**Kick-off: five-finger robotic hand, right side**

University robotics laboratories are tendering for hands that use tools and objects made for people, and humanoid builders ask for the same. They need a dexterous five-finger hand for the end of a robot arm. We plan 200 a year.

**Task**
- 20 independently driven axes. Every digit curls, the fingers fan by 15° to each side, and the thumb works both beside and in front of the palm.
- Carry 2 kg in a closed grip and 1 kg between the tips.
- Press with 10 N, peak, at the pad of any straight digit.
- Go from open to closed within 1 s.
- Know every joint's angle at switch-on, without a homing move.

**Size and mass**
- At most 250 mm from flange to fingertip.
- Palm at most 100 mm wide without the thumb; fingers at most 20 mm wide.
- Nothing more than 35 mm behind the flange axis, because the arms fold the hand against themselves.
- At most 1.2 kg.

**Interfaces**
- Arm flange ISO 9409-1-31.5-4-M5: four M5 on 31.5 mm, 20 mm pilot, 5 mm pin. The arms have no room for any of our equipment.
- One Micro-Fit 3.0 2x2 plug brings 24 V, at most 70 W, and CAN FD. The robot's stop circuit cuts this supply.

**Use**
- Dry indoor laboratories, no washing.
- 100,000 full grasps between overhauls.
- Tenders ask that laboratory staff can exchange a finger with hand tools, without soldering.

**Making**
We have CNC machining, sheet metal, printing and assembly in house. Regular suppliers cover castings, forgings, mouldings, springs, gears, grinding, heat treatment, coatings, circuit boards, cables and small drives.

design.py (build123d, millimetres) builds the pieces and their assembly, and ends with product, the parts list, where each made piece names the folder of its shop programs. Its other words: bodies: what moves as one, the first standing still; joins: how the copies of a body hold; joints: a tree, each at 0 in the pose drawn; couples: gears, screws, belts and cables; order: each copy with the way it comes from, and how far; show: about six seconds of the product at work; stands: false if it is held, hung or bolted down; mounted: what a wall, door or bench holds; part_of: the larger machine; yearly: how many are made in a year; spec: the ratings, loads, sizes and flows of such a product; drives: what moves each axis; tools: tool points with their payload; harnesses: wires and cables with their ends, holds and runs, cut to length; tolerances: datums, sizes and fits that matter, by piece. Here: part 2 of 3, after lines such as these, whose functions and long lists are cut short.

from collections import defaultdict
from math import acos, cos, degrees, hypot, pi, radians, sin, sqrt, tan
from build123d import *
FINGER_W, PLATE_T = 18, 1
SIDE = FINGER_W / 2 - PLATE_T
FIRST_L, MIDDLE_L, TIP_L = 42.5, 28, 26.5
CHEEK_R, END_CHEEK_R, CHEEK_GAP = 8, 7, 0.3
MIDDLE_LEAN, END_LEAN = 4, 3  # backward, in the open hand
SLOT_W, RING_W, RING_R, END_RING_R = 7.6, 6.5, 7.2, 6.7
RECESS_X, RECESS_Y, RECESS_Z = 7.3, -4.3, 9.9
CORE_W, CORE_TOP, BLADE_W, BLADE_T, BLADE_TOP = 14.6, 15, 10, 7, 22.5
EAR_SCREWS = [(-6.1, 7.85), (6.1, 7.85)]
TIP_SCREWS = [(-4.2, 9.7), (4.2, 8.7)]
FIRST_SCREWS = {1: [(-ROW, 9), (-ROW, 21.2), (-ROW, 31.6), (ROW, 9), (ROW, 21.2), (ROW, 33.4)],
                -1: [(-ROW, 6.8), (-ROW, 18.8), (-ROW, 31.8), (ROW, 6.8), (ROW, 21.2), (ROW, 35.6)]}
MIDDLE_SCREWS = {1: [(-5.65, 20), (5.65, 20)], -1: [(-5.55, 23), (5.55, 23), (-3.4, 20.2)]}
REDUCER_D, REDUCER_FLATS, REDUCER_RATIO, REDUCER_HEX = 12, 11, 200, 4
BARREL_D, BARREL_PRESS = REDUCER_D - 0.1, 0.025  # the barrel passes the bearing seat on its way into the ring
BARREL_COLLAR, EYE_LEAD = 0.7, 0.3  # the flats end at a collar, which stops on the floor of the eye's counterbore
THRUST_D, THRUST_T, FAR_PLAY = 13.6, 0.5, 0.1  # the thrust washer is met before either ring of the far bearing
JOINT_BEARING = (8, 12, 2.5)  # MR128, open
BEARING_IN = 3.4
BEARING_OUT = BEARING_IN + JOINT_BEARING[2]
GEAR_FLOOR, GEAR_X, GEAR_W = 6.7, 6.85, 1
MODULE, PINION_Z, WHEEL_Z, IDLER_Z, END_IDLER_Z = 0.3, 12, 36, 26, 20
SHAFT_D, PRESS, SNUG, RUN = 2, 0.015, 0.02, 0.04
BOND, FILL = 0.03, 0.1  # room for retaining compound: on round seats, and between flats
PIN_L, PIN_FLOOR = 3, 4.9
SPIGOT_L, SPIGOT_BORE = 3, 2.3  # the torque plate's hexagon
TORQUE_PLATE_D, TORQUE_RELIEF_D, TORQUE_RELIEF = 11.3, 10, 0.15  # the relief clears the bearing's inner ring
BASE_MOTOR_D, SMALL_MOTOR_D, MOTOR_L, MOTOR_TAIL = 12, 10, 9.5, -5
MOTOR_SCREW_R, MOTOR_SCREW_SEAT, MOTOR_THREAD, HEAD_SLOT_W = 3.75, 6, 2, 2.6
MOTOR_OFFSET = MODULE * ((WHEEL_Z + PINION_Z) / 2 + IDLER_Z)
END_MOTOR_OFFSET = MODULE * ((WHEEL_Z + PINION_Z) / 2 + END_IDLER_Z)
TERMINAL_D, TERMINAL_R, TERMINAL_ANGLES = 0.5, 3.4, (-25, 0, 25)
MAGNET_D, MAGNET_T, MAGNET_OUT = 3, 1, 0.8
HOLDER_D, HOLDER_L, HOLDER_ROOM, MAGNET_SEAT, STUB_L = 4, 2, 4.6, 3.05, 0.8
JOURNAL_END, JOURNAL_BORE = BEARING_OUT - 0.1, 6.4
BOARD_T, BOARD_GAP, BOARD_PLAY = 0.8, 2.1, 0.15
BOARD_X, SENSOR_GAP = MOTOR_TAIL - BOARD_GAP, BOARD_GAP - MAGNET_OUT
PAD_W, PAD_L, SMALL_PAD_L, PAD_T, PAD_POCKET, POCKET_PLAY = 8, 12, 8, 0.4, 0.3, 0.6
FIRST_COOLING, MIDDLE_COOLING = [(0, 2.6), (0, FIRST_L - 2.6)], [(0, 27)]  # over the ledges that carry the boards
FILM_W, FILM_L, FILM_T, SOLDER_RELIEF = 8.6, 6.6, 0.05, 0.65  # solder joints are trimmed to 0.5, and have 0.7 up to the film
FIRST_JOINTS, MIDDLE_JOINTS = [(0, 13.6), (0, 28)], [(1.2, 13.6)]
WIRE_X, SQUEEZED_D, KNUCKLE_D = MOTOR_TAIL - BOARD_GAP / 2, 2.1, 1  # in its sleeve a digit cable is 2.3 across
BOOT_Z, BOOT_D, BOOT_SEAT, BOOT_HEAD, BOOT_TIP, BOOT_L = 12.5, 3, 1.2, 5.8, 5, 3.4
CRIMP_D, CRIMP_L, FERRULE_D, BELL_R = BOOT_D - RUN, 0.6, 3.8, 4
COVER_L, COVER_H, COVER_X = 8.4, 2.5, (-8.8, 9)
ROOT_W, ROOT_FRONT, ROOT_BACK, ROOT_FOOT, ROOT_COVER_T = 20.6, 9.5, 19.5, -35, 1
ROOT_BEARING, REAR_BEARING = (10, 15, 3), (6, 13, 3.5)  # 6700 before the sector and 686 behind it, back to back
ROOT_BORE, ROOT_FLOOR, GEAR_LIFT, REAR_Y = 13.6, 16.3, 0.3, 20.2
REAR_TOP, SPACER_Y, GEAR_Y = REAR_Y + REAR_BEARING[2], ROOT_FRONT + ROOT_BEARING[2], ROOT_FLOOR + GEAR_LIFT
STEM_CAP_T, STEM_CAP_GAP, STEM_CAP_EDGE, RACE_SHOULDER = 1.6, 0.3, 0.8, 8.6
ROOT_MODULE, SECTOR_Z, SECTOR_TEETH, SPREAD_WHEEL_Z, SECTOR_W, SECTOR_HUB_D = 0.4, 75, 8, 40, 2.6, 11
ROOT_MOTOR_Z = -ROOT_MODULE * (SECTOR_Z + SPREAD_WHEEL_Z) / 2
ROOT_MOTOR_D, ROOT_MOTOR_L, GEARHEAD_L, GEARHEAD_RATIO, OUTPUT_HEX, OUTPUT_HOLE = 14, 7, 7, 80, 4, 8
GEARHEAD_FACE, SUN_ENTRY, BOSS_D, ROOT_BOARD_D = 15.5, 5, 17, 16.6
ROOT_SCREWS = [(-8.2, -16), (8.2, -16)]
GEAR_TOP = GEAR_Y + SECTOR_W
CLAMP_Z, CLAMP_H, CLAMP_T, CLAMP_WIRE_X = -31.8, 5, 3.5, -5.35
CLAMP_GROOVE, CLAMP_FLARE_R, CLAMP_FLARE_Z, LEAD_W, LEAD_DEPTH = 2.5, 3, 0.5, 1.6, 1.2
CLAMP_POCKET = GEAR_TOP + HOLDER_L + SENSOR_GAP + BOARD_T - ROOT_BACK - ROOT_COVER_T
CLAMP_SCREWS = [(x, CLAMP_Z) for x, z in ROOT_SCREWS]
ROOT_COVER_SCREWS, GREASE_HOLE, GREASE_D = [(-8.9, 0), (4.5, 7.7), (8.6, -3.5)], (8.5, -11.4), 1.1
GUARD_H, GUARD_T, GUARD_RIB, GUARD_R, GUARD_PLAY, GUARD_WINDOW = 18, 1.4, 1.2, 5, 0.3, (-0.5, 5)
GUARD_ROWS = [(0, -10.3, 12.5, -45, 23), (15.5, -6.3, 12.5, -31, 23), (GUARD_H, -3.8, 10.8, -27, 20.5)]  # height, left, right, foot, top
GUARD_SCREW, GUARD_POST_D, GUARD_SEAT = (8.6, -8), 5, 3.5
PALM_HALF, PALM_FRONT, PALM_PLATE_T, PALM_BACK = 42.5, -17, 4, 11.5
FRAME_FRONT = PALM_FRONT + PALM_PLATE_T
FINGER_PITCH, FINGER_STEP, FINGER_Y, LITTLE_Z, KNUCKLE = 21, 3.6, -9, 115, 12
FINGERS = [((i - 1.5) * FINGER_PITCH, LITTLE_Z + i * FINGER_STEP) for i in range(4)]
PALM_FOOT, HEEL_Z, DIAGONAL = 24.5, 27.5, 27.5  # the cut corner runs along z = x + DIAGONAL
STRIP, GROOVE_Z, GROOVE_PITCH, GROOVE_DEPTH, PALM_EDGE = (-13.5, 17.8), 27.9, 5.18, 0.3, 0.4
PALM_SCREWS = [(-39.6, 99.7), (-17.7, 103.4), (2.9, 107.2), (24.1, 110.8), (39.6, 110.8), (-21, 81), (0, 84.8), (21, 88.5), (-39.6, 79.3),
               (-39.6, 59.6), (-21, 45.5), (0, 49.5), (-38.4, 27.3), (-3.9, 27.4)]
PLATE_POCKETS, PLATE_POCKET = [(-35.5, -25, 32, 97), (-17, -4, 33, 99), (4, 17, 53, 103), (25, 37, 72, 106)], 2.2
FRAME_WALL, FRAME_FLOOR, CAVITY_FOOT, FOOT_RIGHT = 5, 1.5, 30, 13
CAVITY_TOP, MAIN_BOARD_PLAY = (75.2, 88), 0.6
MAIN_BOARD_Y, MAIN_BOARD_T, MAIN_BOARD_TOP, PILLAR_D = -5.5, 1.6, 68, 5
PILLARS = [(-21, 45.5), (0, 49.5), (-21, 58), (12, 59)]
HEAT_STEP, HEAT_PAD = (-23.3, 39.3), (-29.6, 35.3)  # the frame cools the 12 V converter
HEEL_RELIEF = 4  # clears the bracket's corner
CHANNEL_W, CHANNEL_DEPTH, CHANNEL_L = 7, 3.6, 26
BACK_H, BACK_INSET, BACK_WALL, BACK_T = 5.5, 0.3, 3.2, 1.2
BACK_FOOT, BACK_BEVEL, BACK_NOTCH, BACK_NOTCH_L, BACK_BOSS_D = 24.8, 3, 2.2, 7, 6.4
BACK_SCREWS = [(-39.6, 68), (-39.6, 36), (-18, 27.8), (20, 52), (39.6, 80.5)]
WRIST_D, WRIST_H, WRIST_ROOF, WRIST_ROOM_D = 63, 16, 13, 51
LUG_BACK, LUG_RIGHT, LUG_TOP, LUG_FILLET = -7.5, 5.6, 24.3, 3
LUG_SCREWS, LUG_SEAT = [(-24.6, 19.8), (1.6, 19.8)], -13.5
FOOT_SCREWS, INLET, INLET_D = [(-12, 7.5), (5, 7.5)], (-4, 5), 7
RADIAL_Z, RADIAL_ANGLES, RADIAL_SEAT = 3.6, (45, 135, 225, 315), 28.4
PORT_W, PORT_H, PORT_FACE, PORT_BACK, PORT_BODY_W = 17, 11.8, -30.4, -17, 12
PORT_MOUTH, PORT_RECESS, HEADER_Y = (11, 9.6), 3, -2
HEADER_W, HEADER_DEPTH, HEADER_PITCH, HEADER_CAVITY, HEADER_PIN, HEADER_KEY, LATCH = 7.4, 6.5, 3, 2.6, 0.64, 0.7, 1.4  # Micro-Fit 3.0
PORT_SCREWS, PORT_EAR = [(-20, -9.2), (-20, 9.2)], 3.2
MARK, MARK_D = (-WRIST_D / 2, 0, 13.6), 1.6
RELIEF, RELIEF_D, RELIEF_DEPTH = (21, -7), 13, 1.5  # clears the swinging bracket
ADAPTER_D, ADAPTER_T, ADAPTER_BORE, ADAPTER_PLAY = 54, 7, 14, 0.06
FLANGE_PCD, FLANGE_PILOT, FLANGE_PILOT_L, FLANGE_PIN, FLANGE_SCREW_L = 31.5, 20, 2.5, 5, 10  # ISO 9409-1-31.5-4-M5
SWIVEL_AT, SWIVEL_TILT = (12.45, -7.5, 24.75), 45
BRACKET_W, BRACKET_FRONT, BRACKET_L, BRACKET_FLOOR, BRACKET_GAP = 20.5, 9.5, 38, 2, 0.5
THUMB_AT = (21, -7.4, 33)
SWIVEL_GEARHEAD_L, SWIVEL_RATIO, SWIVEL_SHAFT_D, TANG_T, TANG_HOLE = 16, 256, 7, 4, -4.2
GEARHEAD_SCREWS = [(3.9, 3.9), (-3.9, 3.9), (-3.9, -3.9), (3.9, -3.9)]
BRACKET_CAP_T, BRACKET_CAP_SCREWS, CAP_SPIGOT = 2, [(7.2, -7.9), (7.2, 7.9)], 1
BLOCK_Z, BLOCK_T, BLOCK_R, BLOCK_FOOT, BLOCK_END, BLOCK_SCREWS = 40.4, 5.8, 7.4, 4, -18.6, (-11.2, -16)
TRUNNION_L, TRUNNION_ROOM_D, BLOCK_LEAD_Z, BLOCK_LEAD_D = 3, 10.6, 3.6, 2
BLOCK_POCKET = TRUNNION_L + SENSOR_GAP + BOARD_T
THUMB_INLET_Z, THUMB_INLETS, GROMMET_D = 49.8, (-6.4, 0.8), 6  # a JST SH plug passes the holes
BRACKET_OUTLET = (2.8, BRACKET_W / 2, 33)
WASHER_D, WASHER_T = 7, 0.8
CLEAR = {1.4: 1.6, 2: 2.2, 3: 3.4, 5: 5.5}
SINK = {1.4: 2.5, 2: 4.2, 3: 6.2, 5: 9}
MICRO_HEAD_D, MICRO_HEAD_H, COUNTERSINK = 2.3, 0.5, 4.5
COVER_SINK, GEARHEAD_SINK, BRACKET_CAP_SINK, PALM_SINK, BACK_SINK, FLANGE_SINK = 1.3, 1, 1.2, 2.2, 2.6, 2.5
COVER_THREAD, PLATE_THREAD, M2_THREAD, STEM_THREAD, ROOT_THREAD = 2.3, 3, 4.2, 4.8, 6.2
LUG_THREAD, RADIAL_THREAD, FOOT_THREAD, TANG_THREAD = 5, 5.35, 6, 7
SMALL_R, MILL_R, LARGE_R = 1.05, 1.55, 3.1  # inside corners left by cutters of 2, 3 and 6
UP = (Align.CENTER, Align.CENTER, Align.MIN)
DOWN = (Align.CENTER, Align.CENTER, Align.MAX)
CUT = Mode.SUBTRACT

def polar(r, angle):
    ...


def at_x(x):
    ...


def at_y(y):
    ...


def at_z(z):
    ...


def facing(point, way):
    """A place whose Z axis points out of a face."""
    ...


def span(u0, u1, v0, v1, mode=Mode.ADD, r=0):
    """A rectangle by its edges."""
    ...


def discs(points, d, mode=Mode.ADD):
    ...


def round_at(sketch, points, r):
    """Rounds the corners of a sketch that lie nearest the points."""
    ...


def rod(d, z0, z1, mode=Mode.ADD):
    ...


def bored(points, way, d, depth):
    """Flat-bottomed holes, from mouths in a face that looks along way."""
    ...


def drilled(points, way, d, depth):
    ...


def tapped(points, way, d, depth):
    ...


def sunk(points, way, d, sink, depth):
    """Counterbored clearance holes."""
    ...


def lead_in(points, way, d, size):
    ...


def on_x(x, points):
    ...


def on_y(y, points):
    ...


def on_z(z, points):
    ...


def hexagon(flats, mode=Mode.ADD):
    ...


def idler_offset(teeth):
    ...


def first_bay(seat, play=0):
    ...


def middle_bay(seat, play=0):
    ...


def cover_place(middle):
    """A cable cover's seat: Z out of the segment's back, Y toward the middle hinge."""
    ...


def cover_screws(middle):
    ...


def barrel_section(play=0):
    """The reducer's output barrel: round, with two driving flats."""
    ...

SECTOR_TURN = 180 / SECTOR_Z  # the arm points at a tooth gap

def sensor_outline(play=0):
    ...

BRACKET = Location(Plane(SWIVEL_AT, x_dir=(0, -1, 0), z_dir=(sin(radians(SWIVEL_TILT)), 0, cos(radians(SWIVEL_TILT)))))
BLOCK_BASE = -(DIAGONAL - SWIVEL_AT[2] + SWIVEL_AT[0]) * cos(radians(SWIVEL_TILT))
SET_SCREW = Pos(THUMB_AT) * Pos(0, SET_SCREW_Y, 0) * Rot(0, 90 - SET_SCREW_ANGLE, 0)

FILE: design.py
def make_swivel_block():
    foot = BLOCK_BASE + BLOCK_FOOT
    front = SWIVEL_AT[1] - FRAME_FRONT
    with BuildPart() as block:
        with BuildSketch() as outline:
            Circle(BLOCK_R)
            span(-BLOCK_R, front, BLOCK_BASE, 0)
            span(BLOCK_END, 0, BLOCK_BASE, foot)
            round_at(outline, [(-BLOCK_R, foot), (front, -sqrt(BLOCK_R**2 - front**2))], MILL_R)
        extrude(amount=BLOCK_T)
        rod(JOINT_BEARING[1], 0, JOINT_BEARING[2] + 0.3, CUT)
        rod(TRUNNION_ROOM_D, 0, BLOCK_POCKET - BOARD_T, CUT)
        extrude(sensor_outline(FILL), BLOCK_POCKET, mode=CUT)  # centres the sensor board over the trunnion's magnet
        bored([(0, BLOCK_BASE, BLOCK_LEAD_Z)], (0, -1, 0), BLOCK_LEAD_D, -BLOCK_BASE)
        lead_in([(0, 0, 0)], (0, 0, -1), JOINT_BEARING[1], 0.3)
        bored([(x, foot, BLOCK_T / 2) for x in BLOCK_SCREWS], (0, 1, 0), CLEAR[2], BLOCK_FOOT)
    return block.part


# ================================================================ Palm and wrist
def stairs(half, drop):
    """The stepped line under the four fingers, from the index side to the little finger's."""
    points = []
    for i, (x, z) in reversed(list(enumerate(FINGERS))):
        points += [(half if i == 3 else x + FINGER_PITCH / 2, z - drop), (-half if i == 0 else x - FINGER_PITCH / 2, z - drop)]
    return points


def palm_outline(heel):
    top = stairs(PALM_HALF, KNUCKLE)
    with BuildSketch(mode=Mode.PRIVATE) as outline:
        Polygon((PALM_HALF, PALM_HALF + DIAGONAL), *top, (-PALM_HALF, HEEL_Z), *heel, align=None)
        round_at(outline, top, MILL_R)
    return outline.sketch


def palm_room(inset, foot, top, r):
    """The palm's outline drawn in by inset, between foot and the line top."""
    half, diagonal = PALM_HALF - inset, DIAGONAL + inset * sqrt(2)
    right = [(half, half + diagonal)] if top[0][1] > half + diagonal else []
    with BuildSketch(mode=Mode.PRIVATE) as room:
        Polygon(*right, *top, (-half, foot), (foot - diagonal, foot), align=None)
        round_at(room, [*right, top[0], top[-1], (-half, foot), (foot - diagonal, foot)], r)
        if top[1:-1]:
            round_at(room, top[1:-1], MILL_R)
    return room.sketch


def palm_grooves():
    """Two upright lines bound the smooth strip; level ones cross the fields beside it."""
    top = FINGERS[-1][1] - KNUCKLE
    lines = [((x, PALM_FOOT - 1), (x, top)) for x in STRIP]
    for z in (GROOVE_Z + k * GROOVE_PITCH for k in range(17)):
        if z < LITTLE_Z - KNUCKLE:
            lines.append(((-PALM_HALF - 1, z), (STRIP[0], z)))
        if z > STRIP[1] + DIAGONAL:
            lines.append(((STRIP[1], z), (min(PALM_HALF, z - DIAGONAL) + 1, z)))
    return lines


def make_palm_plate():
    heel = [(HEEL_Z - PALM_FOOT - PALM_HALF, PALM_FOOT), (PALM_FOOT - DIAGONAL, PALM_FOOT)]
    with BuildPart() as plate:
        extrude(at_y(FRAME_FRONT) * palm_outline(heel), PALM_PLATE_T)
        chamfer(plate.faces().sort_by(Axis.Y)[0].edges(), PALM_EDGE)
        for a, b in (map(Vector, on_y(PALM_FRONT, line)) for line in palm_grooves()):
            with BuildSketch(Plane(a, x_dir=(0, 1, 0), z_dir=b - a)):
                RegularPolygon(GROOVE_DEPTH, 4)
            extrude(amount=(b - a).length, mode=CUT)
        with BuildSketch(at_y(FRAME_FRONT)):  # pockets between the rows of screws
            for edges in PLATE_POCKETS:
                span(*edges, r=LARGE_R)
        extrude(amount=PLATE_POCKET, mode=CUT)
        sunk(on_y(PALM_FRONT, PALM_SCREWS), (0, -1, 0), 2, PALM_SINK, PALM_PLATE_T)
    return plate.part


ROOT_SEATS = [(x, z + ROOT_MOTOR_Z) for x, z in FINGERS]
ROOT_HOLES = [(x + u, z + v) for x, z in FINGERS for u, v in ROOT_SCREWS + CLAMP_SCREWS]
HEEL_CORNER = (BRACKET * Pos(0, BLOCK_BASE, -BRACKET_GAP)).position
TANG_SEAT = tuple((BRACKET * Pos(-TANG_T / 2, 0, TANG_HOLE)).position)
DIAGONAL_OUT = tuple(BRACKET.y_axis.direction)
BLOCK_HOLES = [tuple((BRACKET * Pos(x, BLOCK_BASE, BLOCK_Z + BLOCK_T / 2)).position) for x in BLOCK_SCREWS]
INLET_HOLES = [tuple((BRACKET * Pos(x, BLOCK_BASE, THUMB_INLET_Z)).position) for x in THUMB_INLETS]
LEAD_HOLE = tuple((BRACKET * Pos(0, BLOCK_BASE, BLOCK_Z + BLOCK_LEAD_Z)).position)


def make_palm_frame():
    back, front = (0, 1, 0), (0, -1, 0)
    shelf, floor = FINGER_Y + ROOT_FRONT, FRAME_FRONT + FRAME_FLOOR
    corner = HEEL_CORNER
    heel = [(HEEL_Z - WRIST_H - PALM_HALF, WRIST_H), (FOOT_RIGHT, WRIST_H), (FOOT_RIGHT, corner.X + corner.Z - FOOT_RIGHT), (corner.X, corner.Z)]
    with BuildPart() as frame:
        with BuildSketch(at_y(PALM_BACK)):
            add(palm_outline(heel))
            discs([(corner.X, corner.Z)], HEEL_RELIEF, CUT)
        extrude(amount=PALM_BACK - FRAME_FRONT)
        with BuildSketch(at_y(PALM_BACK)):
            Polygon((50, 130), (-50, 130), *reversed(stairs(50, 0.3 - ROOT_FOOT)), align=None)
        extrude(amount=PALM_BACK - shelf, mode=CUT)
        extrude(at_y(PALM_BACK) * palm_room(FRAME_WALL, CAVITY_FOOT, stairs(PALM_HALF - FRAME_WALL, 20), LARGE_R), PALM_BACK - shelf, mode=CUT)
        cavity = palm_room(FRAME_WALL, CAVITY_FOOT, [(PALM_HALF - FRAME_WALL, CAVITY_TOP[1]), (FRAME_WALL - PALM_HALF, CAVITY_TOP[0])], LARGE_R)
        extrude(at_y(shelf) * cavity, shelf - MAIN_BOARD_Y + PAD_T, mode=CUT)
        with BuildSketch(at_y(shelf)) as well:
            add(cavity)
            span(-PALM_HALF, HEAT_STEP[0], 0, HEAT_STEP[1], CUT)
            round_at(well, [HEAT_STEP, (HEAT_STEP[0], CAVITY_FOOT), (FRAME_WALL - PALM_HALF, HEAT_STEP[1])], LARGE_R)
        extrude(amount=shelf - floor, mode=CUT)
        with BuildSketch(at_y(MAIN_BOARD_Y)):
            discs(PILLARS, PILLAR_D)
        extrude(amount=MAIN_BOARD_Y - floor)
        bored(on_y(shelf, ROOT_SEATS), back, BOSS_D, shelf - FRAME_FRONT)
        with BuildSketch(at_y(FRAME_FRONT + CHANNEL_DEPTH)):
            for x, z in ROOT_SEATS:
                span(x - CHANNEL_W / 2, x + CHANNEL_W / 2, z - CHANNEL_L, z, r=LARGE_R)
        extrude(amount=CHANNEL_DEPTH, mode=CUT)
        with BuildSketch(at_y(LUG_BACK)):
            span(-50, 20, 0, PALM_FOOT)
        extrude(amount=10, mode=CUT)
        with BuildSketch(at_y(TANG_SEAT[1])):
            with Locations(Pos(TANG_SEAT[0], TANG_SEAT[2]) * Rot(0, 0, -SWIVEL_TILT)):
                span(-4, 20, -4, 20, r=LARGE_R)
        extrude(amount=10, mode=CUT)
        tapped(on_y(FRAME_FRONT, [p for p in PALM_SCREWS if p not in PILLARS]), front, 2, M2_THREAD)
        bored(on_y(MAIN_BOARD_Y, PILLARS), back, 2, 10)
        tapped(on_y(shelf, ROOT_HOLES), back, 2, ROOT_THREAD)
        tapped(on_y(PALM_BACK, BACK_SCREWS), back, 2, ROOT_THREAD)
        tapped(on_y(LUG_BACK, LUG_SCREWS), front, 3, LUG_THREAD)
        tapped([TANG_SEAT], front, 3, TANG_THREAD)
        tapped(on_z(WRIST_H, FOOT_SCREWS), (0, 0, -1), 3, FOOT_THREAD)
        bored(on_z(WRIST_H, [INLET]), (0, 0, -1), INLET_D, CAVITY_FOOT + 5 - WRIST_H)
        bored(BLOCK_HOLES, DIAGONAL_OUT, 2, FRAME_WALL + 1)
        bored(INLET_HOLES, DIAGONAL_OUT, GROMMET_D, FRAME_WALL + 3)
        bored([LEAD_HOLE], DIAGONAL_OUT, BLOCK_LEAD_D + 1, FRAME_WALL + 1)
    return frame.part


def make_back_cover():
    top, drop = PALM_BACK + BACK_H, 0.5 - ROOT_FOOT
    inner = BACK_INSET + BACK_WALL
    with BuildPart() as cover:
        extrude(at_y(top) * palm_room(BACK_INSET, BACK_FOOT, back_edge(BACK_INSET, 0), 3), BACK_H)
        chamfer(cover.faces().sort_by(Axis.Y)[-1].edges(), BACK_BEVEL)
        with BuildSketch(at_y(top - BACK_T)) as room:
            add(palm_room(inner, BACK_FOOT + BACK_WALL, back_edge(inner, BACK_WALL), MILL_R))
            rim = room.wire()
            discs(BACK_SCREWS, BACK_BOSS_D, CUT)
            fillet([v for v in room.vertices() if rim.distance_to(v) < 0.01 and any(hypot(v.X - x, v.Y - z) < BACK_BOSS_D / 2 + 0.01 for x, z in BACK_SCREWS)], MILL_R)
        extrude(amount=BACK_H, mode=CUT)
        with BuildSketch(at_y(PALM_BACK + BACK_NOTCH)):
            for x, z in FINGERS:
                span(x + CLAMP_WIRE_X - LEAD_W, x + LEAD_W, z - drop - BACK_NOTCH_L, z - drop + 2)
        extrude(amount=BACK_H, mode=CUT)
        sunk(on_y(top, BACK_SCREWS), (0, 1, 0), 2, BACK_SINK, BACK_H)
    return cover.part


def back_edge(inset, drop):
    """The back cover's upper edge: a straight line under the corners of the four cable clamps."""
    x0, z0 = FINGERS[0][0] + FINGER_PITCH / 2, LITTLE_Z + ROOT_FOOT + 0.4 - drop
    return [(x, z0 + (x - x0) * FINGER_STEP / FINGER_PITCH) for x in (PALM_HALF - inset, inset - PALM_HALF)]


GUARD_SCREWS = [(x + GUARD_SCREW[0], z + GUARD_SCREW[1]) for x, z in FINGERS]


def guard_shape(wall):
    """The guard's outside, or the room within its wall."""
    little, index = FINGERS[0][0], FINGERS[-1][0]
    with BuildPart(mode=Mode.PRIVATE) as shape:
        for (height, left, right, foot, top), sunken in zip(GUARD_ROWS, (0, 0.4, 1)):
            left, right, foot = little + left, index + right, foot + 0.4 * wall
            corners = [(left, foot), (right, foot), (right, top), (left, top)]
            with BuildSketch(at_y(PALM_BACK + height - sunken * wall)) as outline:
                Polygon(*[(x, LITTLE_Z + z + (x - little) * FINGER_STEP / FINGER_PITCH) for x, z in corners], align=None)
                if wall:
                    offset(amount=-wall * (0.4 if sunken == 1 else 1), kind=Kind.INTERSECTION)
                fillet(outline.vertices(), GUARD_R - wall)
        loft(ruled=True)
    return shape.part


def make_cable_guard():
    """Roofs the four finger cables. Each lies under it in a slanting bow that the base hinge draws out"""
    top, back, little = PALM_BACK + GUARD_H, (0, 1, 0), FINGERS[0][0]
    with BuildPart() as guard:
        add(guard_shape(0))
        add(guard_shape(GUARD_T), mode=CUT)
        with BuildSketch(at_y(top - GUARD_T / 2)):
            for x, z in FINGERS[:-1]:
                span(x + GUARD_SCREW[0] - GUARD_RIB / 2, x + GUARD_SCREW[0] + GUARD_RIB / 2, 0, z + GUARD_SCREW[1])
            discs(GUARD_SCREWS, GUARD_POST_D)
        add(extrude(amount=GUARD_H - GUARD_T / 2, mode=Mode.PRIVATE) & guard_shape(GUARD_T / 2))
        with BuildSketch(at_y(PALM_BACK + BACK_H + GUARD_PLAY)):  # clears the clamps and the back cover
            Polygon((-50, 0), (50, 0), *stairs(50, -CLAMP_Z - CLAMP_H / 2 - GUARD_PLAY), align=None)
        with BuildSketch(at_y(top)):  # lets the little finger's cable in
            span(-2 * PALM_HALF, little + GUARD_WINDOW[0], LITTLE_Z + GUARD_WINDOW[1], 2 * LITTLE_Z, r=GUARD_R)
        extrude(amount=GUARD_H, mode=CUT)
        bored(on_y(PALM_BACK, ROOT_HOLES), (0, -1, 0), SINK[2] + GUARD_PLAY, PALM_SINK + GUARD_PLAY)
        bored(on_y(top, GUARD_SCREWS), back, SINK[1.4] + GUARD_PLAY, GUARD_H - GUARD_SEAT)
        bored(on_y(top, GUARD_SCREWS), back, CLEAR[1.4] + FILL, GUARD_H)
    return guard.part


def make_wrist_ring():
    with BuildPart() as ring:
        with BuildSketch(at_x(-WRIST_D)) as lug:
            span(PALM_FRONT - LUG_FILLET - 1, LUG_BACK, WRIST_H - 2, WRIST_H)
            span(PALM_FRONT, LUG_BACK, WRIST_H, LUG_TOP)
            round_at(lug, [(PALM_FRONT, WRIST_H)], LUG_FILLET)
        extrude(amount=WRIST_D + LUG_RIGHT)
        rod(WRIST_D, 0, LUG_TOP, Mode.INTERSECT)
        rod(WRIST_D, 0, WRIST_H)
        rod(ADAPTER_D, 0, ADAPTER_T, CUT)
        rod(WRIST_ROOM_D, 0, WRIST_ROOF, CUT)
        lead_in([(0, 0, 0)], (0, 0, -1), ADAPTER_D, 0.5)
        with BuildSketch():
            span(-WRIST_D, -20, -PORT_W / 2, PORT_W / 2)
        extrude(amount=PORT_H, mode=CUT)
        for angle in RADIAL_ANGLES:
            sunk([(*polar(WRIST_D / 2, angle), RADIAL_Z)], (*polar(1, angle), 0), 3, WRIST_D / 2 - RADIAL_SEAT, 6)
        drilled([MARK], (-1, 0, 0), MARK_D, 1)  # index mark over the socket
        sunk(on_y(-WRIST_D / 2, LUG_SCREWS), (0, -1, 0), 3, WRIST_D / 2 + LUG_SEAT, WRIST_D / 2)
        bored(on_z(WRIST_H, FOOT_SCREWS), (0, 0, 1), CLEAR[3], 4)
        bored(on_z(WRIST_H, [INLET]), (0, 0, 1), INLET_D, 4)
        bored(on_z(WRIST_H, [RELIEF]), (0, 0, 1), RELIEF_D, RELIEF_DEPTH)
        tapped(on_z(WRIST_ROOF, PORT_SCREWS), (0, 0, -1), 2, M2_THREAD)
    return ring.part


FLANGE_HOLES = [polar(FLANGE_PCD / 2, angle) for angle in RADIAL_ANGLES]


def make_arm_adapter():
    with BuildPart() as adapter:
        with BuildSketch():
            Circle((ADAPTER_D - ADAPTER_PLAY) / 2)
            discs([(FLANGE_PCD / 2, 0)], FLANGE_PIN, CUT)
            span(-WRIST_D, PORT_BACK + 1.5, -PORT_BODY_W / 2 - 0.5, PORT_BODY_W / 2 + 0.5, CUT, MILL_R)
            span(-WRIST_D, -25, -20, 20, CUT)
        extrude(amount=ADAPTER_T)
        rod(FLANGE_PILOT - RUN, -FLANGE_PILOT_L, 0)
        chamfer(adapter.edges().group_by(Axis.Z)[0], 0.4)
        rod(ADAPTER_BORE, -FLANGE_PILOT_L, ADAPTER_T, CUT)
        sunk(on_z(ADAPTER_T, FLANGE_HOLES), (0, 0, 1), 5, FLANGE_SINK, ADAPTER_T)
        for angle in RADIAL_ANGLES:
            tapped([(*polar(ADAPTER_D / 2, angle), RADIAL_Z)], (*polar(1, angle), 0), 3, RADIAL_THREAD)
    return adapter.part

# ================================================================ Boards (X across the finger, Y along it, parts on +Z)
def terminals(centre, turn):
    """Where a motor's three pins meet its board."""
    return [(centre[0] + polar(TERMINAL_R, turn + a)[0], centre[1] + polar(TERMINAL_R, turn + a)[1]) for a in TERMINAL_ANGLES]


BASE_TERMINALS = terminals((0, MOTOR_OFFSET), 180)
MIDDLE_TERMINALS = terminals((0, FIRST_L - MOTOR_OFFSET), 180)
END_TERMINALS = terminals((0, MIDDLE_L - END_MOTOR_OFFSET), 270)
ROOT_TERMINALS = terminals((0, 0), 0)
TERMINAL_HOLE = TERMINAL_D + 0.2


def board(outline, holes, d, thickness=BOARD_T):
    with BuildPart() as bare:
        with BuildSketch():
            add(outline)
            discs(holes, d, CUT)
        extrude(amount=thickness)
    return bare.part


def make_first_board():
    return board(first_bay(True, BOARD_PLAY), BASE_TERMINALS + MIDDLE_TERMINALS, TERMINAL_HOLE)


def make_middle_board():
    return board(middle_bay(True, BOARD_PLAY), END_TERMINALS, TERMINAL_HOLE)


def make_root_board():
    return board(Circle(ROOT_BOARD_D / 2), ROOT_TERMINALS, TERMINAL_HOLE)


def make_joint_sensor_board():
    with BuildPart() as bare:
        extrude(sensor_outline(), BOARD_T)
    return bare.part


def make_main_board():
    inset = FRAME_WALL + MAIN_BOARD_PLAY
    top = [(MAIN_BOARD_TOP - DIAGONAL - inset * sqrt(2), MAIN_BOARD_TOP), (inset - PALM_HALF, MAIN_BOARD_TOP)]
    outline = mirror(palm_room(inset, CAVITY_FOOT + MAIN_BOARD_PLAY, top, 2.6), Plane.YZ)
    return board(outline, [(-x, z) for x, z in PILLARS], CLEAR[2], MAIN_BOARD_T)


# ================================================================ Bought parts
MOTOR_HOLES = [polar(MOTOR_SCREW_R, 90 * k) for k in range(4)]
STUB_SHOULDER = HOLDER_L - MAGNET_OUT


def motor_stator(d, length, screws=()):
    """Can, winding and bearings; the tail stands on z = 0, its three pins point down on the +X side."""
    with BuildPart() as stator:
        rod(d - BOND, 0, length)
        chamfer(stator.edges().filter_by(GeomType.CIRCLE), 0.3)
        rod(0.6 * d + 0.3, STUB_SHOULDER + 0.5, length - (2.2 if screws else 1), CUT)
        rod(SHAFT_D + 0.06, 0, length, CUT)
        rod(HOLDER_D + 0.05, 0, length / 2, CUT)
        rod(HOLDER_ROOM, 0, STUB_SHOULDER, CUT)
        if screws:
            bored(on_z(length, screws), (0, 0, 1), 1.4, MOTOR_THREAD)
        with Locations(*terminals((0, 0), 0)):
            Cylinder(TERMINAL_D / 2, BOARD_GAP + BOARD_T, align=DOWN)
    return stator.part


def motor_rotor(d, length, shaft, screws=()):
    with BuildPart() as rotor:
        rod(0.6 * d, STUB_SHOULDER + 0.55, length - (2.25 if screws else 1.05))
        rod(SHAFT_D + PRESS, STUB_SHOULDER, length + shaft)
        chamfer(rotor.edges().sort_by(Axis.Z)[-1], 0.1)
        rod(HOLDER_D, STUB_SHOULDER, length / 2)
        rod(SHAFT_D - BOND, STUB_SHOULDER - STUB_L, STUB_SHOULDER)
    return rotor.part


def make_reducer_output():
    """Output ring gear: a barrel with two flats, a collar, and a journal at each end; a stub in the closed one takes the magnet holder."""
    floor = HOLDER_L - JOURNAL_END
    with BuildPart() as barrel:
        extrude(Rot(0, 0, 90) * barrel_section(-BARREL_PRESS), RING_W / 2, both=True)
        chamfer(barrel.edges().group_by(Axis.Z)[0], 0.4)
        rod(BARREL_D + BARREL_PRESS, RING_W / 2 - BARREL_COLLAR, RING_W / 2)
        rod(JOINT_BEARING[0] + 1, FAR_PLAY - BEARING_IN, BEARING_IN)
        rod(JOINT_BEARING[0], -JOURNAL_END, JOURNAL_END)
        chamfer(barrel.edges().group_by(Axis.Z)[0] + barrel.edges().group_by(Axis.Z)[-1], 0.3)
        rod(9.8, -2.6, 2.6, CUT)
        rod(JOURNAL_BORE, 0, JOURNAL_END, CUT)
        rod(JOURNAL_BORE, -JOURNAL_END, floor, CUT)
        rod(SHAFT_D - BOND, floor - STUB_L, floor)
    return barrel.part


def make_reducer_carrier():
    end = BEARING_OUT + TORQUE_RELIEF
    with BuildPart() as carrier:
        rod(8.6, -2.55, -2)
        rod(8.6, 2, 2.55)
        with PolarLocations(3.1, 3):
            Cylinder(1.75, 4)
        rod(JOURNAL_BORE - 0.05, 2.55, end)
        with BuildSketch(at_z(end)):
            hexagon(REDUCER_HEX)
        extrude(amount=-SPIGOT_L - 0.2, mode=CUT)
        rod(SHAFT_D + 0.06, -3, SIDE, CUT)
    return carrier.part


def make_reducer_sun():
    with BuildPart() as sun:
        rod(2.6, -1.95, 1.95)
        rod(SHAFT_D + PRESS, -2.5, GEAR_X + GEAR_W)
        chamfer(sun.edges().sort_by(Axis.Z)[-1], 0.1)
    return sun.part


def gearhead_ring(length, screws=()):
    """The motor's face is at z = 0."""
    with BuildPart() as ring:
        rod(ROOT_MOTOR_D - BOND, 0, length)
        chamfer(ring.edges().filter_by(GeomType.CIRCLE), 0.2)
        rod(12, 0.5, length - (4 if screws else 1.5), CUT)
        rod(SWIVEL_SHAFT_D + RUN, 0.5, length, CUT)
        rod(SUN_ENTRY, 0, 0.5, CUT)
        if screws:
            bored(on_z(length, screws), (0, 0, 1), 1.4, PLATE_THREAD)
    return ring.part


def gearhead_planets(top):
    rod(11, top - 1, top)
    with Locations((0, 0, 0.55)), PolarLocations(3.87, 3):
        Cylinder(2.08, top - 1.55, align=UP)


def make_spread_output():
    seat = GEARHEAD_L + GEAR_Y - GEARHEAD_FACE
    with BuildPart() as output:
        gearhead_planets(GEARHEAD_L - 1.55)
        rod(SWIVEL_SHAFT_D, GEARHEAD_L - 1.55, seat)
        with BuildSketch(at_z(seat)):
            hexagon(OUTPUT_HEX - FILL)
        extrude(amount=SECTOR_W)
        rod(SHAFT_D - BOND, seat, seat + SECTOR_W + STUB_L)
    return output.part


def make_swivel_output():
    face = SWIVEL_GEARHEAD_L + BRACKET_FLOOR
    with BuildPart() as output:
        with BuildSketch(Plane.YZ):
            with Locations((0, face - TANG_HOLE - 3)):
                SlotCenterToCenter(6, SWIVEL_SHAFT_D - 0.1, rotation=90)
            discs([(0, face - TANG_HOLE)], CLEAR[3] - 0.2, CUT)
        extrude(amount=TANG_T / 2, both=True)
        rod(SWIVEL_SHAFT_D, face, face + 10, Mode.INTERSECT)
        rod(SWIVEL_SHAFT_D, SWIVEL_GEARHEAD_L - 4.05, face)
        gearhead_planets(SWIVEL_GEARHEAD_L - 4.05)
    return output.part


def make_gearhead_sun():
    with BuildPart() as sun:
        rod(3.5, 0.2, 3.2)
        Hole(SHAFT_D / 2)
    return sun.part


def bearing_ring(size, outer):
    bore, outside, width = size
    race = bore + 0.28 * (outside - bore)
    with BuildPart() as ring:
        if outer:
            rod(outside, 0, width)
            chamfer(ring.edges().filter_by(GeomType.CIRCLE), 0.15)
            rod(outside - race + bore, 0, width, CUT)
            rod(outside - 0.5, 0.2, width - 0.2)
            rod(race + RUN, 0, width, CUT)
        else:
            rod(race, 0, width)
            rod(bore, 0, width, CUT)
    return ring.part


def plain_pin(d, length, edge=0.2):
    with BuildPart() as pin:
        rod(d, 0, length)
        chamfer(pin.edges().filter_by(GeomType.CIRCLE), edge)
    return pin.part


def screw(d, length, kind="cap"):
    """ISO 4762 (cap), ISO 10642 (flat) or ISO 4026 (set); in M1.4 a thin-headed precision screw."""
    head, high, key = {1.4: (MICRO_HEAD_D, MICRO_HEAD_H, 0.9), 2: (3.8, 2, 1.5), 3: (5.5, 3, 2.5), 5: (8.5, 5, 4)}[d]
    with BuildPart() as part:
        rod(d, -length, 0)
        chamfer(part.edges().sort_by(Axis.Z)[0], 0.12 * d)
        if kind == "cap":
            rod(head, 0, high)
            chamfer(part.edges().sort_by(Axis.Z)[-1], 0.07 * d)
        if kind == "flat":
            Cone(d / 2, 1.12 * d, 0.62 * d, align=DOWN)
        with BuildSketch(at_z(high if kind == "cap" else 0)):
            hexagon(key if kind == "cap" else 0.6 * d)
        extrude(amount=-0.55 * (high if kind == "cap" else d), mode=CUT)
    return part.part


def make_cable_boot():
    with BuildPart() as boot:
        Cone(BOOT_HEAD / 2, BOOT_TIP / 2, BOOT_L, align=UP)
        rod(CRIMP_D - RUN, 0, CRIMP_L, CUT)
        with BuildSketch(Plane.XZ):  # the bell mouth keeps the cable's bend wide
            span(0, BOOT_HEAD / 2, CRIMP_L, BOOT_L)
            discs([(SQUEEZED_D / 2 + FILL + BELL_R, CRIMP_L)], 2 * BELL_R, CUT)
        revolve(axis=Axis.Z, mode=CUT)
    return boot.part


def make_washer():
    with BuildPart() as washer:
        rod(WASHER_D, 0, WASHER_T)
        Hole(CLEAR[2] / 2)
    return washer.part


def make_split_grommet():
    with BuildPart() as grommet:
        rod(GROMMET_D - BOND, -FRAME_WALL - 1, 0)
        rod(GROMMET_D + 1, 0, 1)
        rod(SQUEEZED_D, -FRAME_WALL - 1, 1, CUT)
    return grommet.part


def patch(width, length, thickness):
    with BuildPart() as pad:
        with BuildSketch():
            RectangleRounded(width, length, SMALL_R)
        extrude(amount=thickness)
    return pad.part


def make_wrist_socket():
    with BuildPart() as socket:
        with BuildSketch(at_z(0.2)):
            span(PORT_FACE, -25.3, 0.1 - PORT_W / 2, PORT_W / 2 - 0.1)
            span(PORT_FACE, PORT_BACK, -PORT_BODY_W / 2, PORT_BODY_W / 2)
        extrude(amount=PORT_H - 0.3)
        with BuildSketch(at_z(WRIST_ROOF)):
            with Locations((PORT_SCREWS[0][0], 0)):
                SlotCenterToCenter(2 * PORT_SCREWS[1][1], 5, rotation=90)
            discs(PORT_SCREWS, CLEAR[2], CUT)
        extrude(amount=-PORT_EAR)
        with BuildSketch(at_x(PORT_FACE)):
            with Locations((0, PORT_H / 2)):
                Rectangle(*PORT_MOUTH)
        extrude(amount=PORT_RECESS, mode=CUT)
        mouth, wall, half = PORT_FACE + PORT_RECESS, HEADER_Y + HEADER_W / 2, HEADER_CAVITY / 2
        with BuildSketch(at_x(mouth)):  # Micro-Fit 3.0 header: two keyed cavities let the plug in one way only
            span(wall, PORT_MOUTH[0] / 2, (PORT_H - PORT_MOUTH[1]) / 2, (PORT_H + PORT_MOUTH[1]) / 2)
            for side in (-1, 1):
                y = HEADER_Y + side * HEADER_PITCH / 2
                with Locations((y, (PORT_H + side * HEADER_PITCH) / 2)):
                    Rectangle(HEADER_CAVITY, HEADER_CAVITY)
                with Locations((y, (PORT_H - side * HEADER_PITCH) / 2)):
                    Polygon((half, -half), (half, half), (HEADER_KEY - half, half), (-half, half - HEADER_KEY), (-half, HEADER_KEY - half),
                            (HEADER_KEY - half, -half), align=None)
            with Locations((HEADER_Y, PORT_H / 2)), GridLocations(HEADER_PITCH, HEADER_PITCH, 2, 2):
                Rectangle(HEADER_PIN, HEADER_PIN, mode=CUT)
        extrude(amount=HEADER_DEPTH, mode=CUT)
        with BuildSketch(at_z(PORT_H / 2)):  # ramp for the plug's latch
            Polygon((mouth + 0.5, wall), (mouth + 3, wall), (mouth + 3, wall + LATCH), align=None)
        extrude(amount=LATCH / 2, both=True)
    return socket.part


# ================================================================ The hand, joint by joint
places, bodies = defaultdict(list), defaultdict(list, palm=[])
joins, joints, couples, drives, harnesses, order = [], [], [], [], [], []
DIGITS = ["little", "ring", "middle", "index", "thumb"]
X, Y, Z = Vector(1, 0, 0), Vector(0, 1, 0), Vector(0, 0, 1)
FLANGE_FACE, PALM = Pos(0, 0, FLANGE_SCREW_L + FLANGE_SINK - ADAPTER_T), Location()  # all frames stand on the flange face
MICRO, MICRO_7, MICRO_8 = "Screw M1.4x3", "Screw M1.4x7", "Screw M1.4x8"


def spot(frame, *p):
    return [round(v, 4) for v in (FLANGE_FACE * frame * Pos(*p)).position]


def way(frame, v):
    return [round(c, 6) for c in (frame * Pos(v)).position - frame.position]


def put(piece, place, body, **held):
    """One more copy of a piece; held names its joins, as in glue=copy."""
    places[piece].append(FLANGE_FACE * place)
    copy = f"{piece}-{len(places[piece])}"
    bodies[body].append(copy)
    joins.extend([copy, other, how] for how, other in held.items() if other)
    return copy


def step(copies, frame, side, travel=25):
    return {"put": [copies] if isinstance(copies, str) else list(copies), "from": way(frame, side), "travel": travel}


def screws(piece, frame, points, side, body):
    return step([put(piece, frame * facing(p, side), body) for p in points], frame, Vector(side), 20)


def hinge(name, on, moves, frame, travel=None):
    joints.append({"name": name, "type": "hinge", "on": on, "moves": moves, "at": spot(frame, 0, 0, 0), "axis": way(frame, Z)})
    if travel:
        joints[-1]["range"] = travel


def bearing(kind, place, outer, inner):
    """outer and inner: each ring's body, and the copy that it is bonded to; None for a dry push fit between shoulders."""
    return [put(f"{kind} bearing outer ring", place, outer[0], glue=outer[1]), put(f"{kind} bearing inner ring", place, inner[0], glue=inner[1])]


def magnet(place, body, shaft):
    """An encoder magnet in its holder on a shaft's stub; place lies on the magnet's free face. Gives the steps."""
    holder = put("Magnet holder", place, body, glue=shaft)
    return [step(copy, place, -Z, 6) for copy in (holder, put("Encoder magnet", place, body, glue=holder))]


def motor(kind, name, place, body, gear, bonded_in=None):
    """Stator, rotor, gear (piece and place) and encoder magnet; gives the first three and the steps that build them aside.
    The gear is pressed on first, against a tube on the shoulder at the shaft's tail, so that neither bearings nor magnet take the force."""
    turns = f"{name} rotor"
    stator = put(f"{kind} motor stator", place, body, glue=bonded_in)
    rotor = put(f"{kind} motor rotor", place, turns)
    gear = put(*gear, turns, press=rotor)
    hinge(turns, body, turns, place)
    return stator, rotor, gear, [{"put": [stator, rotor]}, step(gear, place, Z, 6), *magnet(place * Pos(0, 0, -MAGNET_OUT), turns, rotor)]


def bending_drive(name, axis, toward, housing, ring, kind, idler_teeth, pins, rating, carried=False):
    """Motor, three spur gears, reducer and bearings of one hinge. housing and ring: body and copy.
    The hinge is closed dry: the ring lies on the thrust washer, the cheek on the anvil, and the barrel goes in to its collar.
    A tube on the reducer's closed journal takes the pressing of plate and wheel, and can push the reducer out again.
    carried: the housing is the moving link. Gives the stator, and the steps before and after the ring is in its slot."""
    frame = axis * Location(Plane((0, 0, 0), x_dir=toward * Z, z_dir=X))
    body, shell = housing
    pin_at = frame * Pos(idler_offset(idler_teeth), 0, 0)
    motor_at = pin_at * Pos(MODULE * (idler_teeth + PINION_Z) / 2, 0, 0)
    gears = Pos(0, 0, GEAR_X)
    hinge(name, *((ring[0], body) if carried else (body, ring[0])), frame, [0, rating["travel"]])
    stator, rotor, pinion, aside = motor(kind, name, motor_at * Pos(0, 0, MOTOR_TAIL) * Rot(0, 0, pins), body, ("Pinion", motor_at * gears))
    pin = put("Idler pin", pin_at * Pos(0, 0, PIN_FLOOR), body, glue=shell)
    idler = put("Idler" if idler_teeth == IDLER_Z else "End idler", pin_at * gears * Rot(0, 0, 180 + 180 / idler_teeth), f"{name} idler")
    output = put("Reducer output", frame, ring[0], press=ring[1])
    carrier = put("Reducer carrier", frame, body)
    sun = put("Reducer sun", frame, f"{name} sun")
    wheel = put("Wheel", frame * gears, f"{name} sun", press=sun)
    plate = put("Torque plate", frame * Pos(0, 0, BEARING_OUT), body, press=carrier)
    sensed = magnet(frame * Pos(0, 0, -JOURNAL_END), ring[0], output)
    far = bearing("Joint", frame * Pos(0, 0, -BEARING_OUT), housing, (ring[0], None))
    washer = put("Thrust washer", frame * Pos(0, 0, -SLOT_W / 2), body)
    near = bearing("Joint", frame * Pos(0, 0, BEARING_IN), (body, None), (ring[0], None))
    hinge(f"{name} sun", body, f"{name} sun", frame)
    hinge(f"{name} idler", body, f"{name} idler", pin_at)
    couples.extend([
        {"follows": f"{name} sun", "drive": name, "ratio": REDUCER_RATIO * (1 if carried else -1), "between": [sun, carrier if carried else output], "unit": True},
        {"follows": f"{name} idler", "drive": f"{name} sun", "ratio": -WHEEL_Z / idler_teeth, "between": [idler, wheel]},
        {"follows": f"{name} rotor", "drive": f"{name} idler", "ratio": -idler_teeth / PINION_Z, "between": [pinion, idler]}])
    drives.append({"joint": name, "by": [stator, rotor], "rated": rating["rated"], "peak": rating["peak"], "speed": 137, "brake": False})
    before = [step([pin], frame, Z), step(far, frame, Z), {"put": [washer], "path": [way(frame, 2 * Z), way(frame, -20 * X)]},
              {"group": f"{name} motor", "steps": aside}, step(f"@{name} motor", frame, -Z),
              screws(MICRO, motor_at, [(0, side * MOTOR_SCREW_R, MOTOR_SCREW_SEAT) for side in (-1, 1)], Z, body)]
    after = [{"group": f"{name} reducer", "steps": [{"put": [output, carrier, sun]}, *sensed]},
             *(step(copy, frame, Z) for copy in (f"@{name} reducer", near, plate, wheel, idler))]
    return stator, before, after


def root_drive(name, kind, length, ratio, frame, housing, turns):
    """Gearhead, motor and round board in one bore; frame lies on the motor's face. turns: the output's body.
    The motor brings the sun with it, and is turned until that slips into the planets."""
    body, shell = housing
    ring = put(f"{kind} gearhead ring", frame, body, glue=shell)
    output = put(f"{kind} gearhead output", frame, turns)
    tail = frame * Pos(0, 0, -ROOT_MOTOR_L)
    stator, rotor, sun, aside = motor("Root", name, tail, body, (f"{kind} gearhead sun", frame), shell)
    driver = put("Root board", tail * Pos(0, 0, -BOARD_GAP - BOARD_T), body, solder=stator, glue=shell)
    swivel = kind == "Swivel"
    couples.append({"follows": f"{name} rotor", "drive": name if swivel else turns, "ratio": ratio, "between": [sun, ring if swivel else output], "unit": True})
    steps = [step([ring, output], frame, -Z, 55), {"group": f"{name} motor", "steps": aside}, step(f"@{name} motor", frame, -Z, 35), step(driver, frame, -Z)]
    return [stator, rotor], output, driver, steps


def finger_root(name, frame):
    """The spread joint. Bearings and sector go in dry, and come out once the stem's screw is undone. Gives the base ring, the root board and the steps."""
    knuckle, joint = f"{name} knuckle", f"{name} spread"
    axis = frame * Location(Plane((0, 0, 0), x_dir=Z, z_dir=Y))
    shaft = axis * Pos(ROOT_MOTOR_Z, 0, 0)
    housing = put("Root housing", frame, "palm")
    ring = put("Base ring", frame, knuckle)
    hinge(joint, "palm", knuckle, axis, [-15, 15])
    hinge(f"{joint} wheel", "palm", f"{joint} wheel", shaft)
    front, rear = (bearing(kind, axis * Pos(0, 0, y), ("palm", None), (knuckle, None)) for kind, y in (("Root", ROOT_FRONT), ("Rear", REAR_Y)))
    spacer = put("Bearing spacer", axis * Pos(0, 0, SPACER_Y), knuckle)
    arm = put("Spread sector", axis * Pos(0, 0, GEAR_Y) * Rot(0, 0, 180 - SECTOR_TURN), knuckle)
    wheel = put("Spread wheel", shaft * Pos(0, 0, GEAR_Y), f"{joint} wheel")
    couples.append({"follows": f"{joint} wheel", "drive": joint, "ratio": -SECTOR_Z / SPREAD_WHEEL_Z, "between": [wheel, arm]})
    halves, output, driver, drive_steps = root_drive(joint, "Spread", GEARHEAD_L, GEARHEAD_RATIO, shaft * Pos(0, 0, GEARHEAD_FACE - GEARHEAD_L),
                                                     ("palm", housing), f"{joint} wheel")
    joins.append([wheel, output, "glue"])
    drives.append({"joint": joint, "by": halves, "rated": 0.25, "peak": 0.5, "speed": 110, "brake": False})
    return ring, driver, [
        {"put": [housing]}, *drive_steps, step(wheel, frame, Y),
        *magnet(frame * facing((0, GEAR_TOP + HOLDER_L, ROOT_MOTOR_Z), -Y), f"{joint} wheel", output),
        step(front, frame, -Y), step(ring, frame, -Y), step(spacer, frame, Y), step(arm, frame, Y), step(put("Root cover", frame, "palm"), frame, Y),
        screws(MICRO, frame, on_y(ROOT_BACK + ROOT_COVER_T - MICRO_HEAD_H, ROOT_COVER_SCREWS), Y, "palm"),
        step(rear, frame, Y), step(put("Stem cap", axis * Pos(0, 0, REAR_TOP), knuckle), frame, Y),
        screws("Countersunk screw M2x6", frame, [(0, REAR_TOP + STEM_CAP_T, 0)], Y, knuckle)]


def board_side(kind, frame, body, stators, pads):
    """A segment's driver board; it lifts out with its motors. Pads press it on its ledges and lead its heat to the side plate."""
    place = frame * Location(at_x(BOARD_X - BOARD_T))
    driver = put(f"{kind} board", place, body)
    joins.extend([driver, stator, "solder"] for stator in stators)
    piece = "Thermal pad" if kind == "First" else "Small thermal pad"
    return driver, step([put(piece, place * Pos(*pad), body, glue=driver) for pad in pads], frame, -X)


def close_segment(middle, frame, body):
    """Side plates and cable cover of a segment."""
    kind, steps = "Middle" if middle else "First", []
    for side, plate in ((1, "gear"), (-1, "board")):
        points = MIDDLE_SCREWS[side] if middle else FIRST_SCREWS[side]
        copy = put(f"{kind} {plate} plate", frame, body)
        if side < 0:
            floor = frame * Location(at_x(-SIDE - SOLDER_RELIEF))
            films = [put("Insulating film", floor * Pos(*p), body, glue=copy) for p in (MIDDLE_JOINTS if middle else FIRST_JOINTS)]
            steps.append({"group": f"{body} lined plate", "steps": [{"put": [copy]}, step(films, frame, X)]})
            copy = f"@{body} lined plate"
        steps += [step(copy, frame, side * X), screws(MICRO, frame, on_x(side * (FINGER_W / 2 - MICRO_HEAD_H), points), side * X, body)]
    seat = frame * cover_place(middle)
    cover = put(f"{kind} cable cover", seat, body)
    return cover, steps + [step(cover, seat, Z), screws(MICRO, seat, on_z(COVER_H - COVER_SINK, cover_screws(middle)), Z, body)]


def digit(name, frame, root, base_ring):
    """Three segments on a base ring. Gives what the wiring needs, and the steps."""
    first, middle, tip = (f"{name} {link}" for link in ("first segment", "middle segment", "tip"))
    at_middle = frame * Pos(0, 0, FIRST_L) * Rot(-MIDDLE_LEAN, 0, 0)
    at_tip = at_middle * Pos(0, 0, MIDDLE_L) * Rot(-END_LEAN, 0, 0)
    first_body, middle_body = put("Finger first body", frame, first), put("Finger middle body", at_middle, middle)
    middle_ring, end_ring = put("Middle ring", at_middle, middle, glue=middle_body), put("End ring", at_tip, tip)
    base = bending_drive(f"{name} base", frame, 1, (first, first_body), (root, base_ring), "Base", IDLER_Z, 90,
                         {"travel": 90, "rated": 0.45, "peak": 1.0}, carried=True)
    mid = bending_drive(f"{name} mid", frame * Pos(0, 0, FIRST_L), -1, (first, first_body), (middle, middle_ring), "Small", IDLER_Z, -90,
                        {"travel": 100, "rated": 0.25, "peak": 0.55})
    places["Reducer output"][-1] *= Rot(0, 0, -MIDDLE_LEAN)
    end = bending_drive(f"{name} end", at_middle * Pos(0, 0, MIDDLE_L), -1, (middle, middle_body), (tip, end_ring), "Small", END_IDLER_Z, 0,
                        {"travel": 90, "rated": 0.15, "peak": 0.27})
    places["Reducer output"][-1] *= Rot(0, 0, -END_LEAN)
    first_board, first_pads = board_side("First", frame, first, [base[0], mid[0]], FIRST_COOLING)
    middle_board, middle_pads = board_side("Middle", at_middle, middle, [end[0]], MIDDLE_COOLING)
    outlet = frame * facing((WIRE_X, CHEEK_R, BOOT_Z), Y)
    ferrule = put("Cable ferrule", outlet, first, glue=first_body)
    boot = put("Cable boot", outlet, first, glue=ferrule)
    joins.append([boot, first_body, "glue"])
    first_cover, first_closing = close_segment(False, frame, first)
    middle_cover, middle_closing = close_segment(True, at_middle, middle)
    core = put("Fingertip core", at_tip, tip, glue=end_ring)
    cap = put("Fingertip cap", at_tip, tip, glue=core)
    steps = [{"group": first, "steps": [{"put": [first_body]}, *base[1], *mid[1]]}, step(f"@{first}", frame, -Y), *base[2],
             step(middle_ring, frame, Z), *mid[2],
             {"group": middle, "steps": [{"put": [middle_body]}, *end[1], step(end_ring, at_middle, Z), *end[2]]}, step(f"@{middle}", at_middle, Z),
             *(screws(MICRO_7, at_middle, on_x(side * RECESS_X, EAR_SCREWS[:1]), side * X, middle) for side in (1, -1)),
             step([first_board, middle_board], frame, -X), {"group": f"{name} cable end", "steps": [{"put": [ferrule]}, step(boot, frame, Y)]},
             step(f"@{name} cable end", frame, -X), first_pads, middle_pads, *first_closing, *middle_closing,
             screws(MICRO_8, at_middle, on_x(FINGER_W / 2 - MICRO_HEAD_H, EAR_SCREWS[1:]), X, middle),
             step(core, at_tip, Z), *(screws(MICRO_7, at_tip, on_x(side * CORE_W / 2, TIP_SCREWS), side * X, tip) for side in (1, -1)), step(cap, at_tip, Z)]
    return dict(frame=frame, at_middle=at_middle, at_tip=at_tip, boards=(first_board, middle_board), covers=(first_cover, middle_cover), ferrule=ferrule, cap=cap), steps

def build_hand():
    built = {}
    frame = put("Palm frame", PALM, "palm")
    inlets = [put("Split grommet", facing(p, DIAGONAL_OUT), "palm", glue=frame) for p in INLET_HOLES]
    pad = put("Thermal pad", MAIN_BOARD * Pos(-HEAT_PAD[0], HEAT_PAD[1]) * Rot(0, 0, 90), "palm", glue=frame)
    order.extend([{"put": [frame]}, step(pad, PALM, Y, 40), step(put("Main board", MAIN_BOARD, "palm"), PALM, Y, 40),
                  screws("Screw M2x5", PALM, on_y(MAIN_BOARD_Y + MAIN_BOARD_T, PILLARS), Y, "palm")])

    for name, (x, z) in zip(DIGITS, FINGERS):
        base, top = Pos(x, FINGER_Y, z), ROOT_BACK + ROOT_COVER_T
        ring, driver, root_steps = finger_root(name, base)
        built[name], steps = digit(name, base, f"{name} knuckle", ring)
        clamp = put("Cable clamp", base * Pos(0, top, CLAMP_Z), "palm")
        sensor = put("Joint sensor board", base * Location(at_y(top + CLAMP_POCKET)) * Pos(0, ROOT_MOTOR_Z), "palm", glue=clamp)
        built[name].update(root_board=driver, clamp=clamp, sensor=sensor)
        order.extend([{"group": f"{name} finger", "steps": root_steps + steps},
                      {"put": [f"@{name} finger"], "from": [0, 1, 0], "travel": 50},
                      screws("Screw M2x16", base, on_y(top, ROOT_SCREWS), Y, "palm"),
                      {"group": f"{name} clamp", "steps": [{"put": [clamp]}, step(sensor, PALM, -Y)]}, step(f"@{name} clamp", PALM, Y),
                      screws("Screw M2x20", base, on_y(top + CLAMP_T, CLAMP_SCREWS), Y, "palm")])

    body = "thumb bracket"
    bracket = put("Thumb bracket", BRACKET, body)
    hinge("thumb swivel", "palm", body, BRACKET, [0, 90])
    halves, output, driver, drive_steps = root_drive("thumb swivel", "Swivel", SWIVEL_GEARHEAD_L, SWIVEL_RATIO,
                                                     BRACKET * Pos(0, 0, BRACKET_FLOOR + SWIVEL_GEARHEAD_L) * Rot(180, 0, 0), (body, bracket), "palm")
    drives.append({"joint": "thumb swivel", "by": halves, "rated": 0.45, "peak": 1.0, "speed": 107, "brake": False})
    cap = put("Bracket cap", BRACKET * Pos(0, 0, BRACKET_L), body)
    target = put("Encoder magnet", BRACKET * Pos(0, 0, BLOCK_Z + TRUNNION_L - MAGNET_T), body, glue=cap)
    outlet = put("Split grommet", BRACKET * facing(BRACKET_OUTLET, Y), body, glue=bracket)
    block = put("Swivel block", BRACKET * Pos(0, 0, BLOCK_Z), "palm")
    sensor = put("Joint sensor board", BRACKET * Pos(0, 0, BLOCK_Z + BLOCK_POCKET) * Rot(0, 180, 0), "palm", glue=block)
    rings = bearing("Joint", BRACKET * Pos(0, 0, BLOCK_Z), ("palm", block), (body, cap))
    ring = put("Thumb ring", BRACKET * Pos(THUMB_AT), body, glue=bracket)
    behind = BRACKET * facing((THUMB_AT[0], BRACKET_W / 2, THUMB_AT[2]), Y)
    lock = put("Set screw M3x6", BRACKET * SET_SCREW * Pos(0, 0, ROOT_BEARING[0] / 2 + 6), body)
    built["thumb"], steps = digit("thumb", BRACKET * Pos(THUMB_AT), body, ring)
    built["thumb"].update(root_board=driver, inlets=inlets, outlet=outlet, sensor=sensor)
    order.extend([
        step(put("Palm plate", PALM, "palm"), PALM, -Y),
        screws("Screw M2x5", PALM, on_y(PALM_FRONT + PALM_SINK, PALM_SCREWS), -Y, "palm"),
        {"group": "thumb unit", "steps": [
            {"put": [bracket]}, *drive_steps, screws(MICRO, BRACKET, on_z(GEARHEAD_SINK, GEARHEAD_SCREWS), -Z, body),
            step(outlet, BRACKET, Y), {"group": "bracket cap", "steps": [{"put": [cap]}, step(target, BRACKET, Z)]}, step("@bracket cap", BRACKET, Z),
            screws(MICRO, BRACKET, on_z(BRACKET_L + BRACKET_CAP_T - BRACKET_CAP_SINK, BRACKET_CAP_SCREWS), Z, body), step(rings, BRACKET, Z),
            {"group": "swivel block", "steps": [{"put": [block]}, step(sensor, BRACKET, -Z)]}, step("@swivel block", BRACKET, Z),
            {"group": "thumb digit", "steps": [{"put": [ring]}, *steps]}, step("@thumb digit", BRACKET, -Y, 40),
            step(put("Washer", behind, body), behind, Z), screws("Screw M2x5", behind, [(0, 0, WASHER_T)], Z, body), step(lock, BRACKET * SET_SCREW, Z)]},
        step("@thumb unit", BRACKET, Y, 60),
        screws("Screw M2x8", BRACKET, [(x, BLOCK_BASE + BLOCK_FOOT, BLOCK_Z + BLOCK_T / 2) for x in BLOCK_SCREWS], Y, "palm"),
        screws("Screw M3x10", BRACKET, [(TANG_T / 2, 0, TANG_HOLE)], X, "palm"), *(step(inlet, BRACKET, Y) for inlet in inlets),
        {"group": "wrist", "steps": [{"put": [put("Wrist ring", PALM, "palm")]}, step(put("Wrist socket", PALM, "palm"), PALM, -Z),
                                     screws("Screw M2x6", PALM, on_z(WRIST_ROOF - PORT_EAR, PORT_SCREWS), -Z, "palm")]},
        step("@wrist", PALM, -Z, 30),
        screws("Screw M3x8", PALM, on_z(WRIST_ROOF, FOOT_SCREWS), -Z, "palm"),
        screws("Screw M3x10", PALM, on_y(LUG_SEAT, LUG_SCREWS), -Y, "palm"),
        step(put("Back cover", PALM, "palm"), PALM, Y),
        screws("Screw M2x8", PALM, on_y(PALM_BACK + BACK_H - BACK_SINK, BACK_SCREWS), Y, "palm"),
        step(put("Cable guard", PALM, "palm"), PALM, Y),
        screws(MICRO_7, PALM, on_y(PALM_BACK + GUARD_SEAT, GUARD_SCREWS), Y, "palm"),
        {"group": "adapter on the arm", "steps": [{"put": [put("Arm adapter", PALM, "palm")]},
                                                  screws("Screw M5x10", PALM, on_z(ADAPTER_T - FLANGE_SINK, FLANGE_HOLES), Z, "palm")]},
        step("@adapter on the arm", PALM, -Z),
        *(screws("Screw M3x6", PALM, [(*polar(RADIAL_SEAT, a), RADIAL_Z)], (*polar(1, a), 0), "palm") for a in RADIAL_ANGLES)])
    return built


MAIN_BOARD = Location(Plane((0, MAIN_BOARD_Y, 0), x_dir=-X, z_dir=Y))
hand = build_hand()
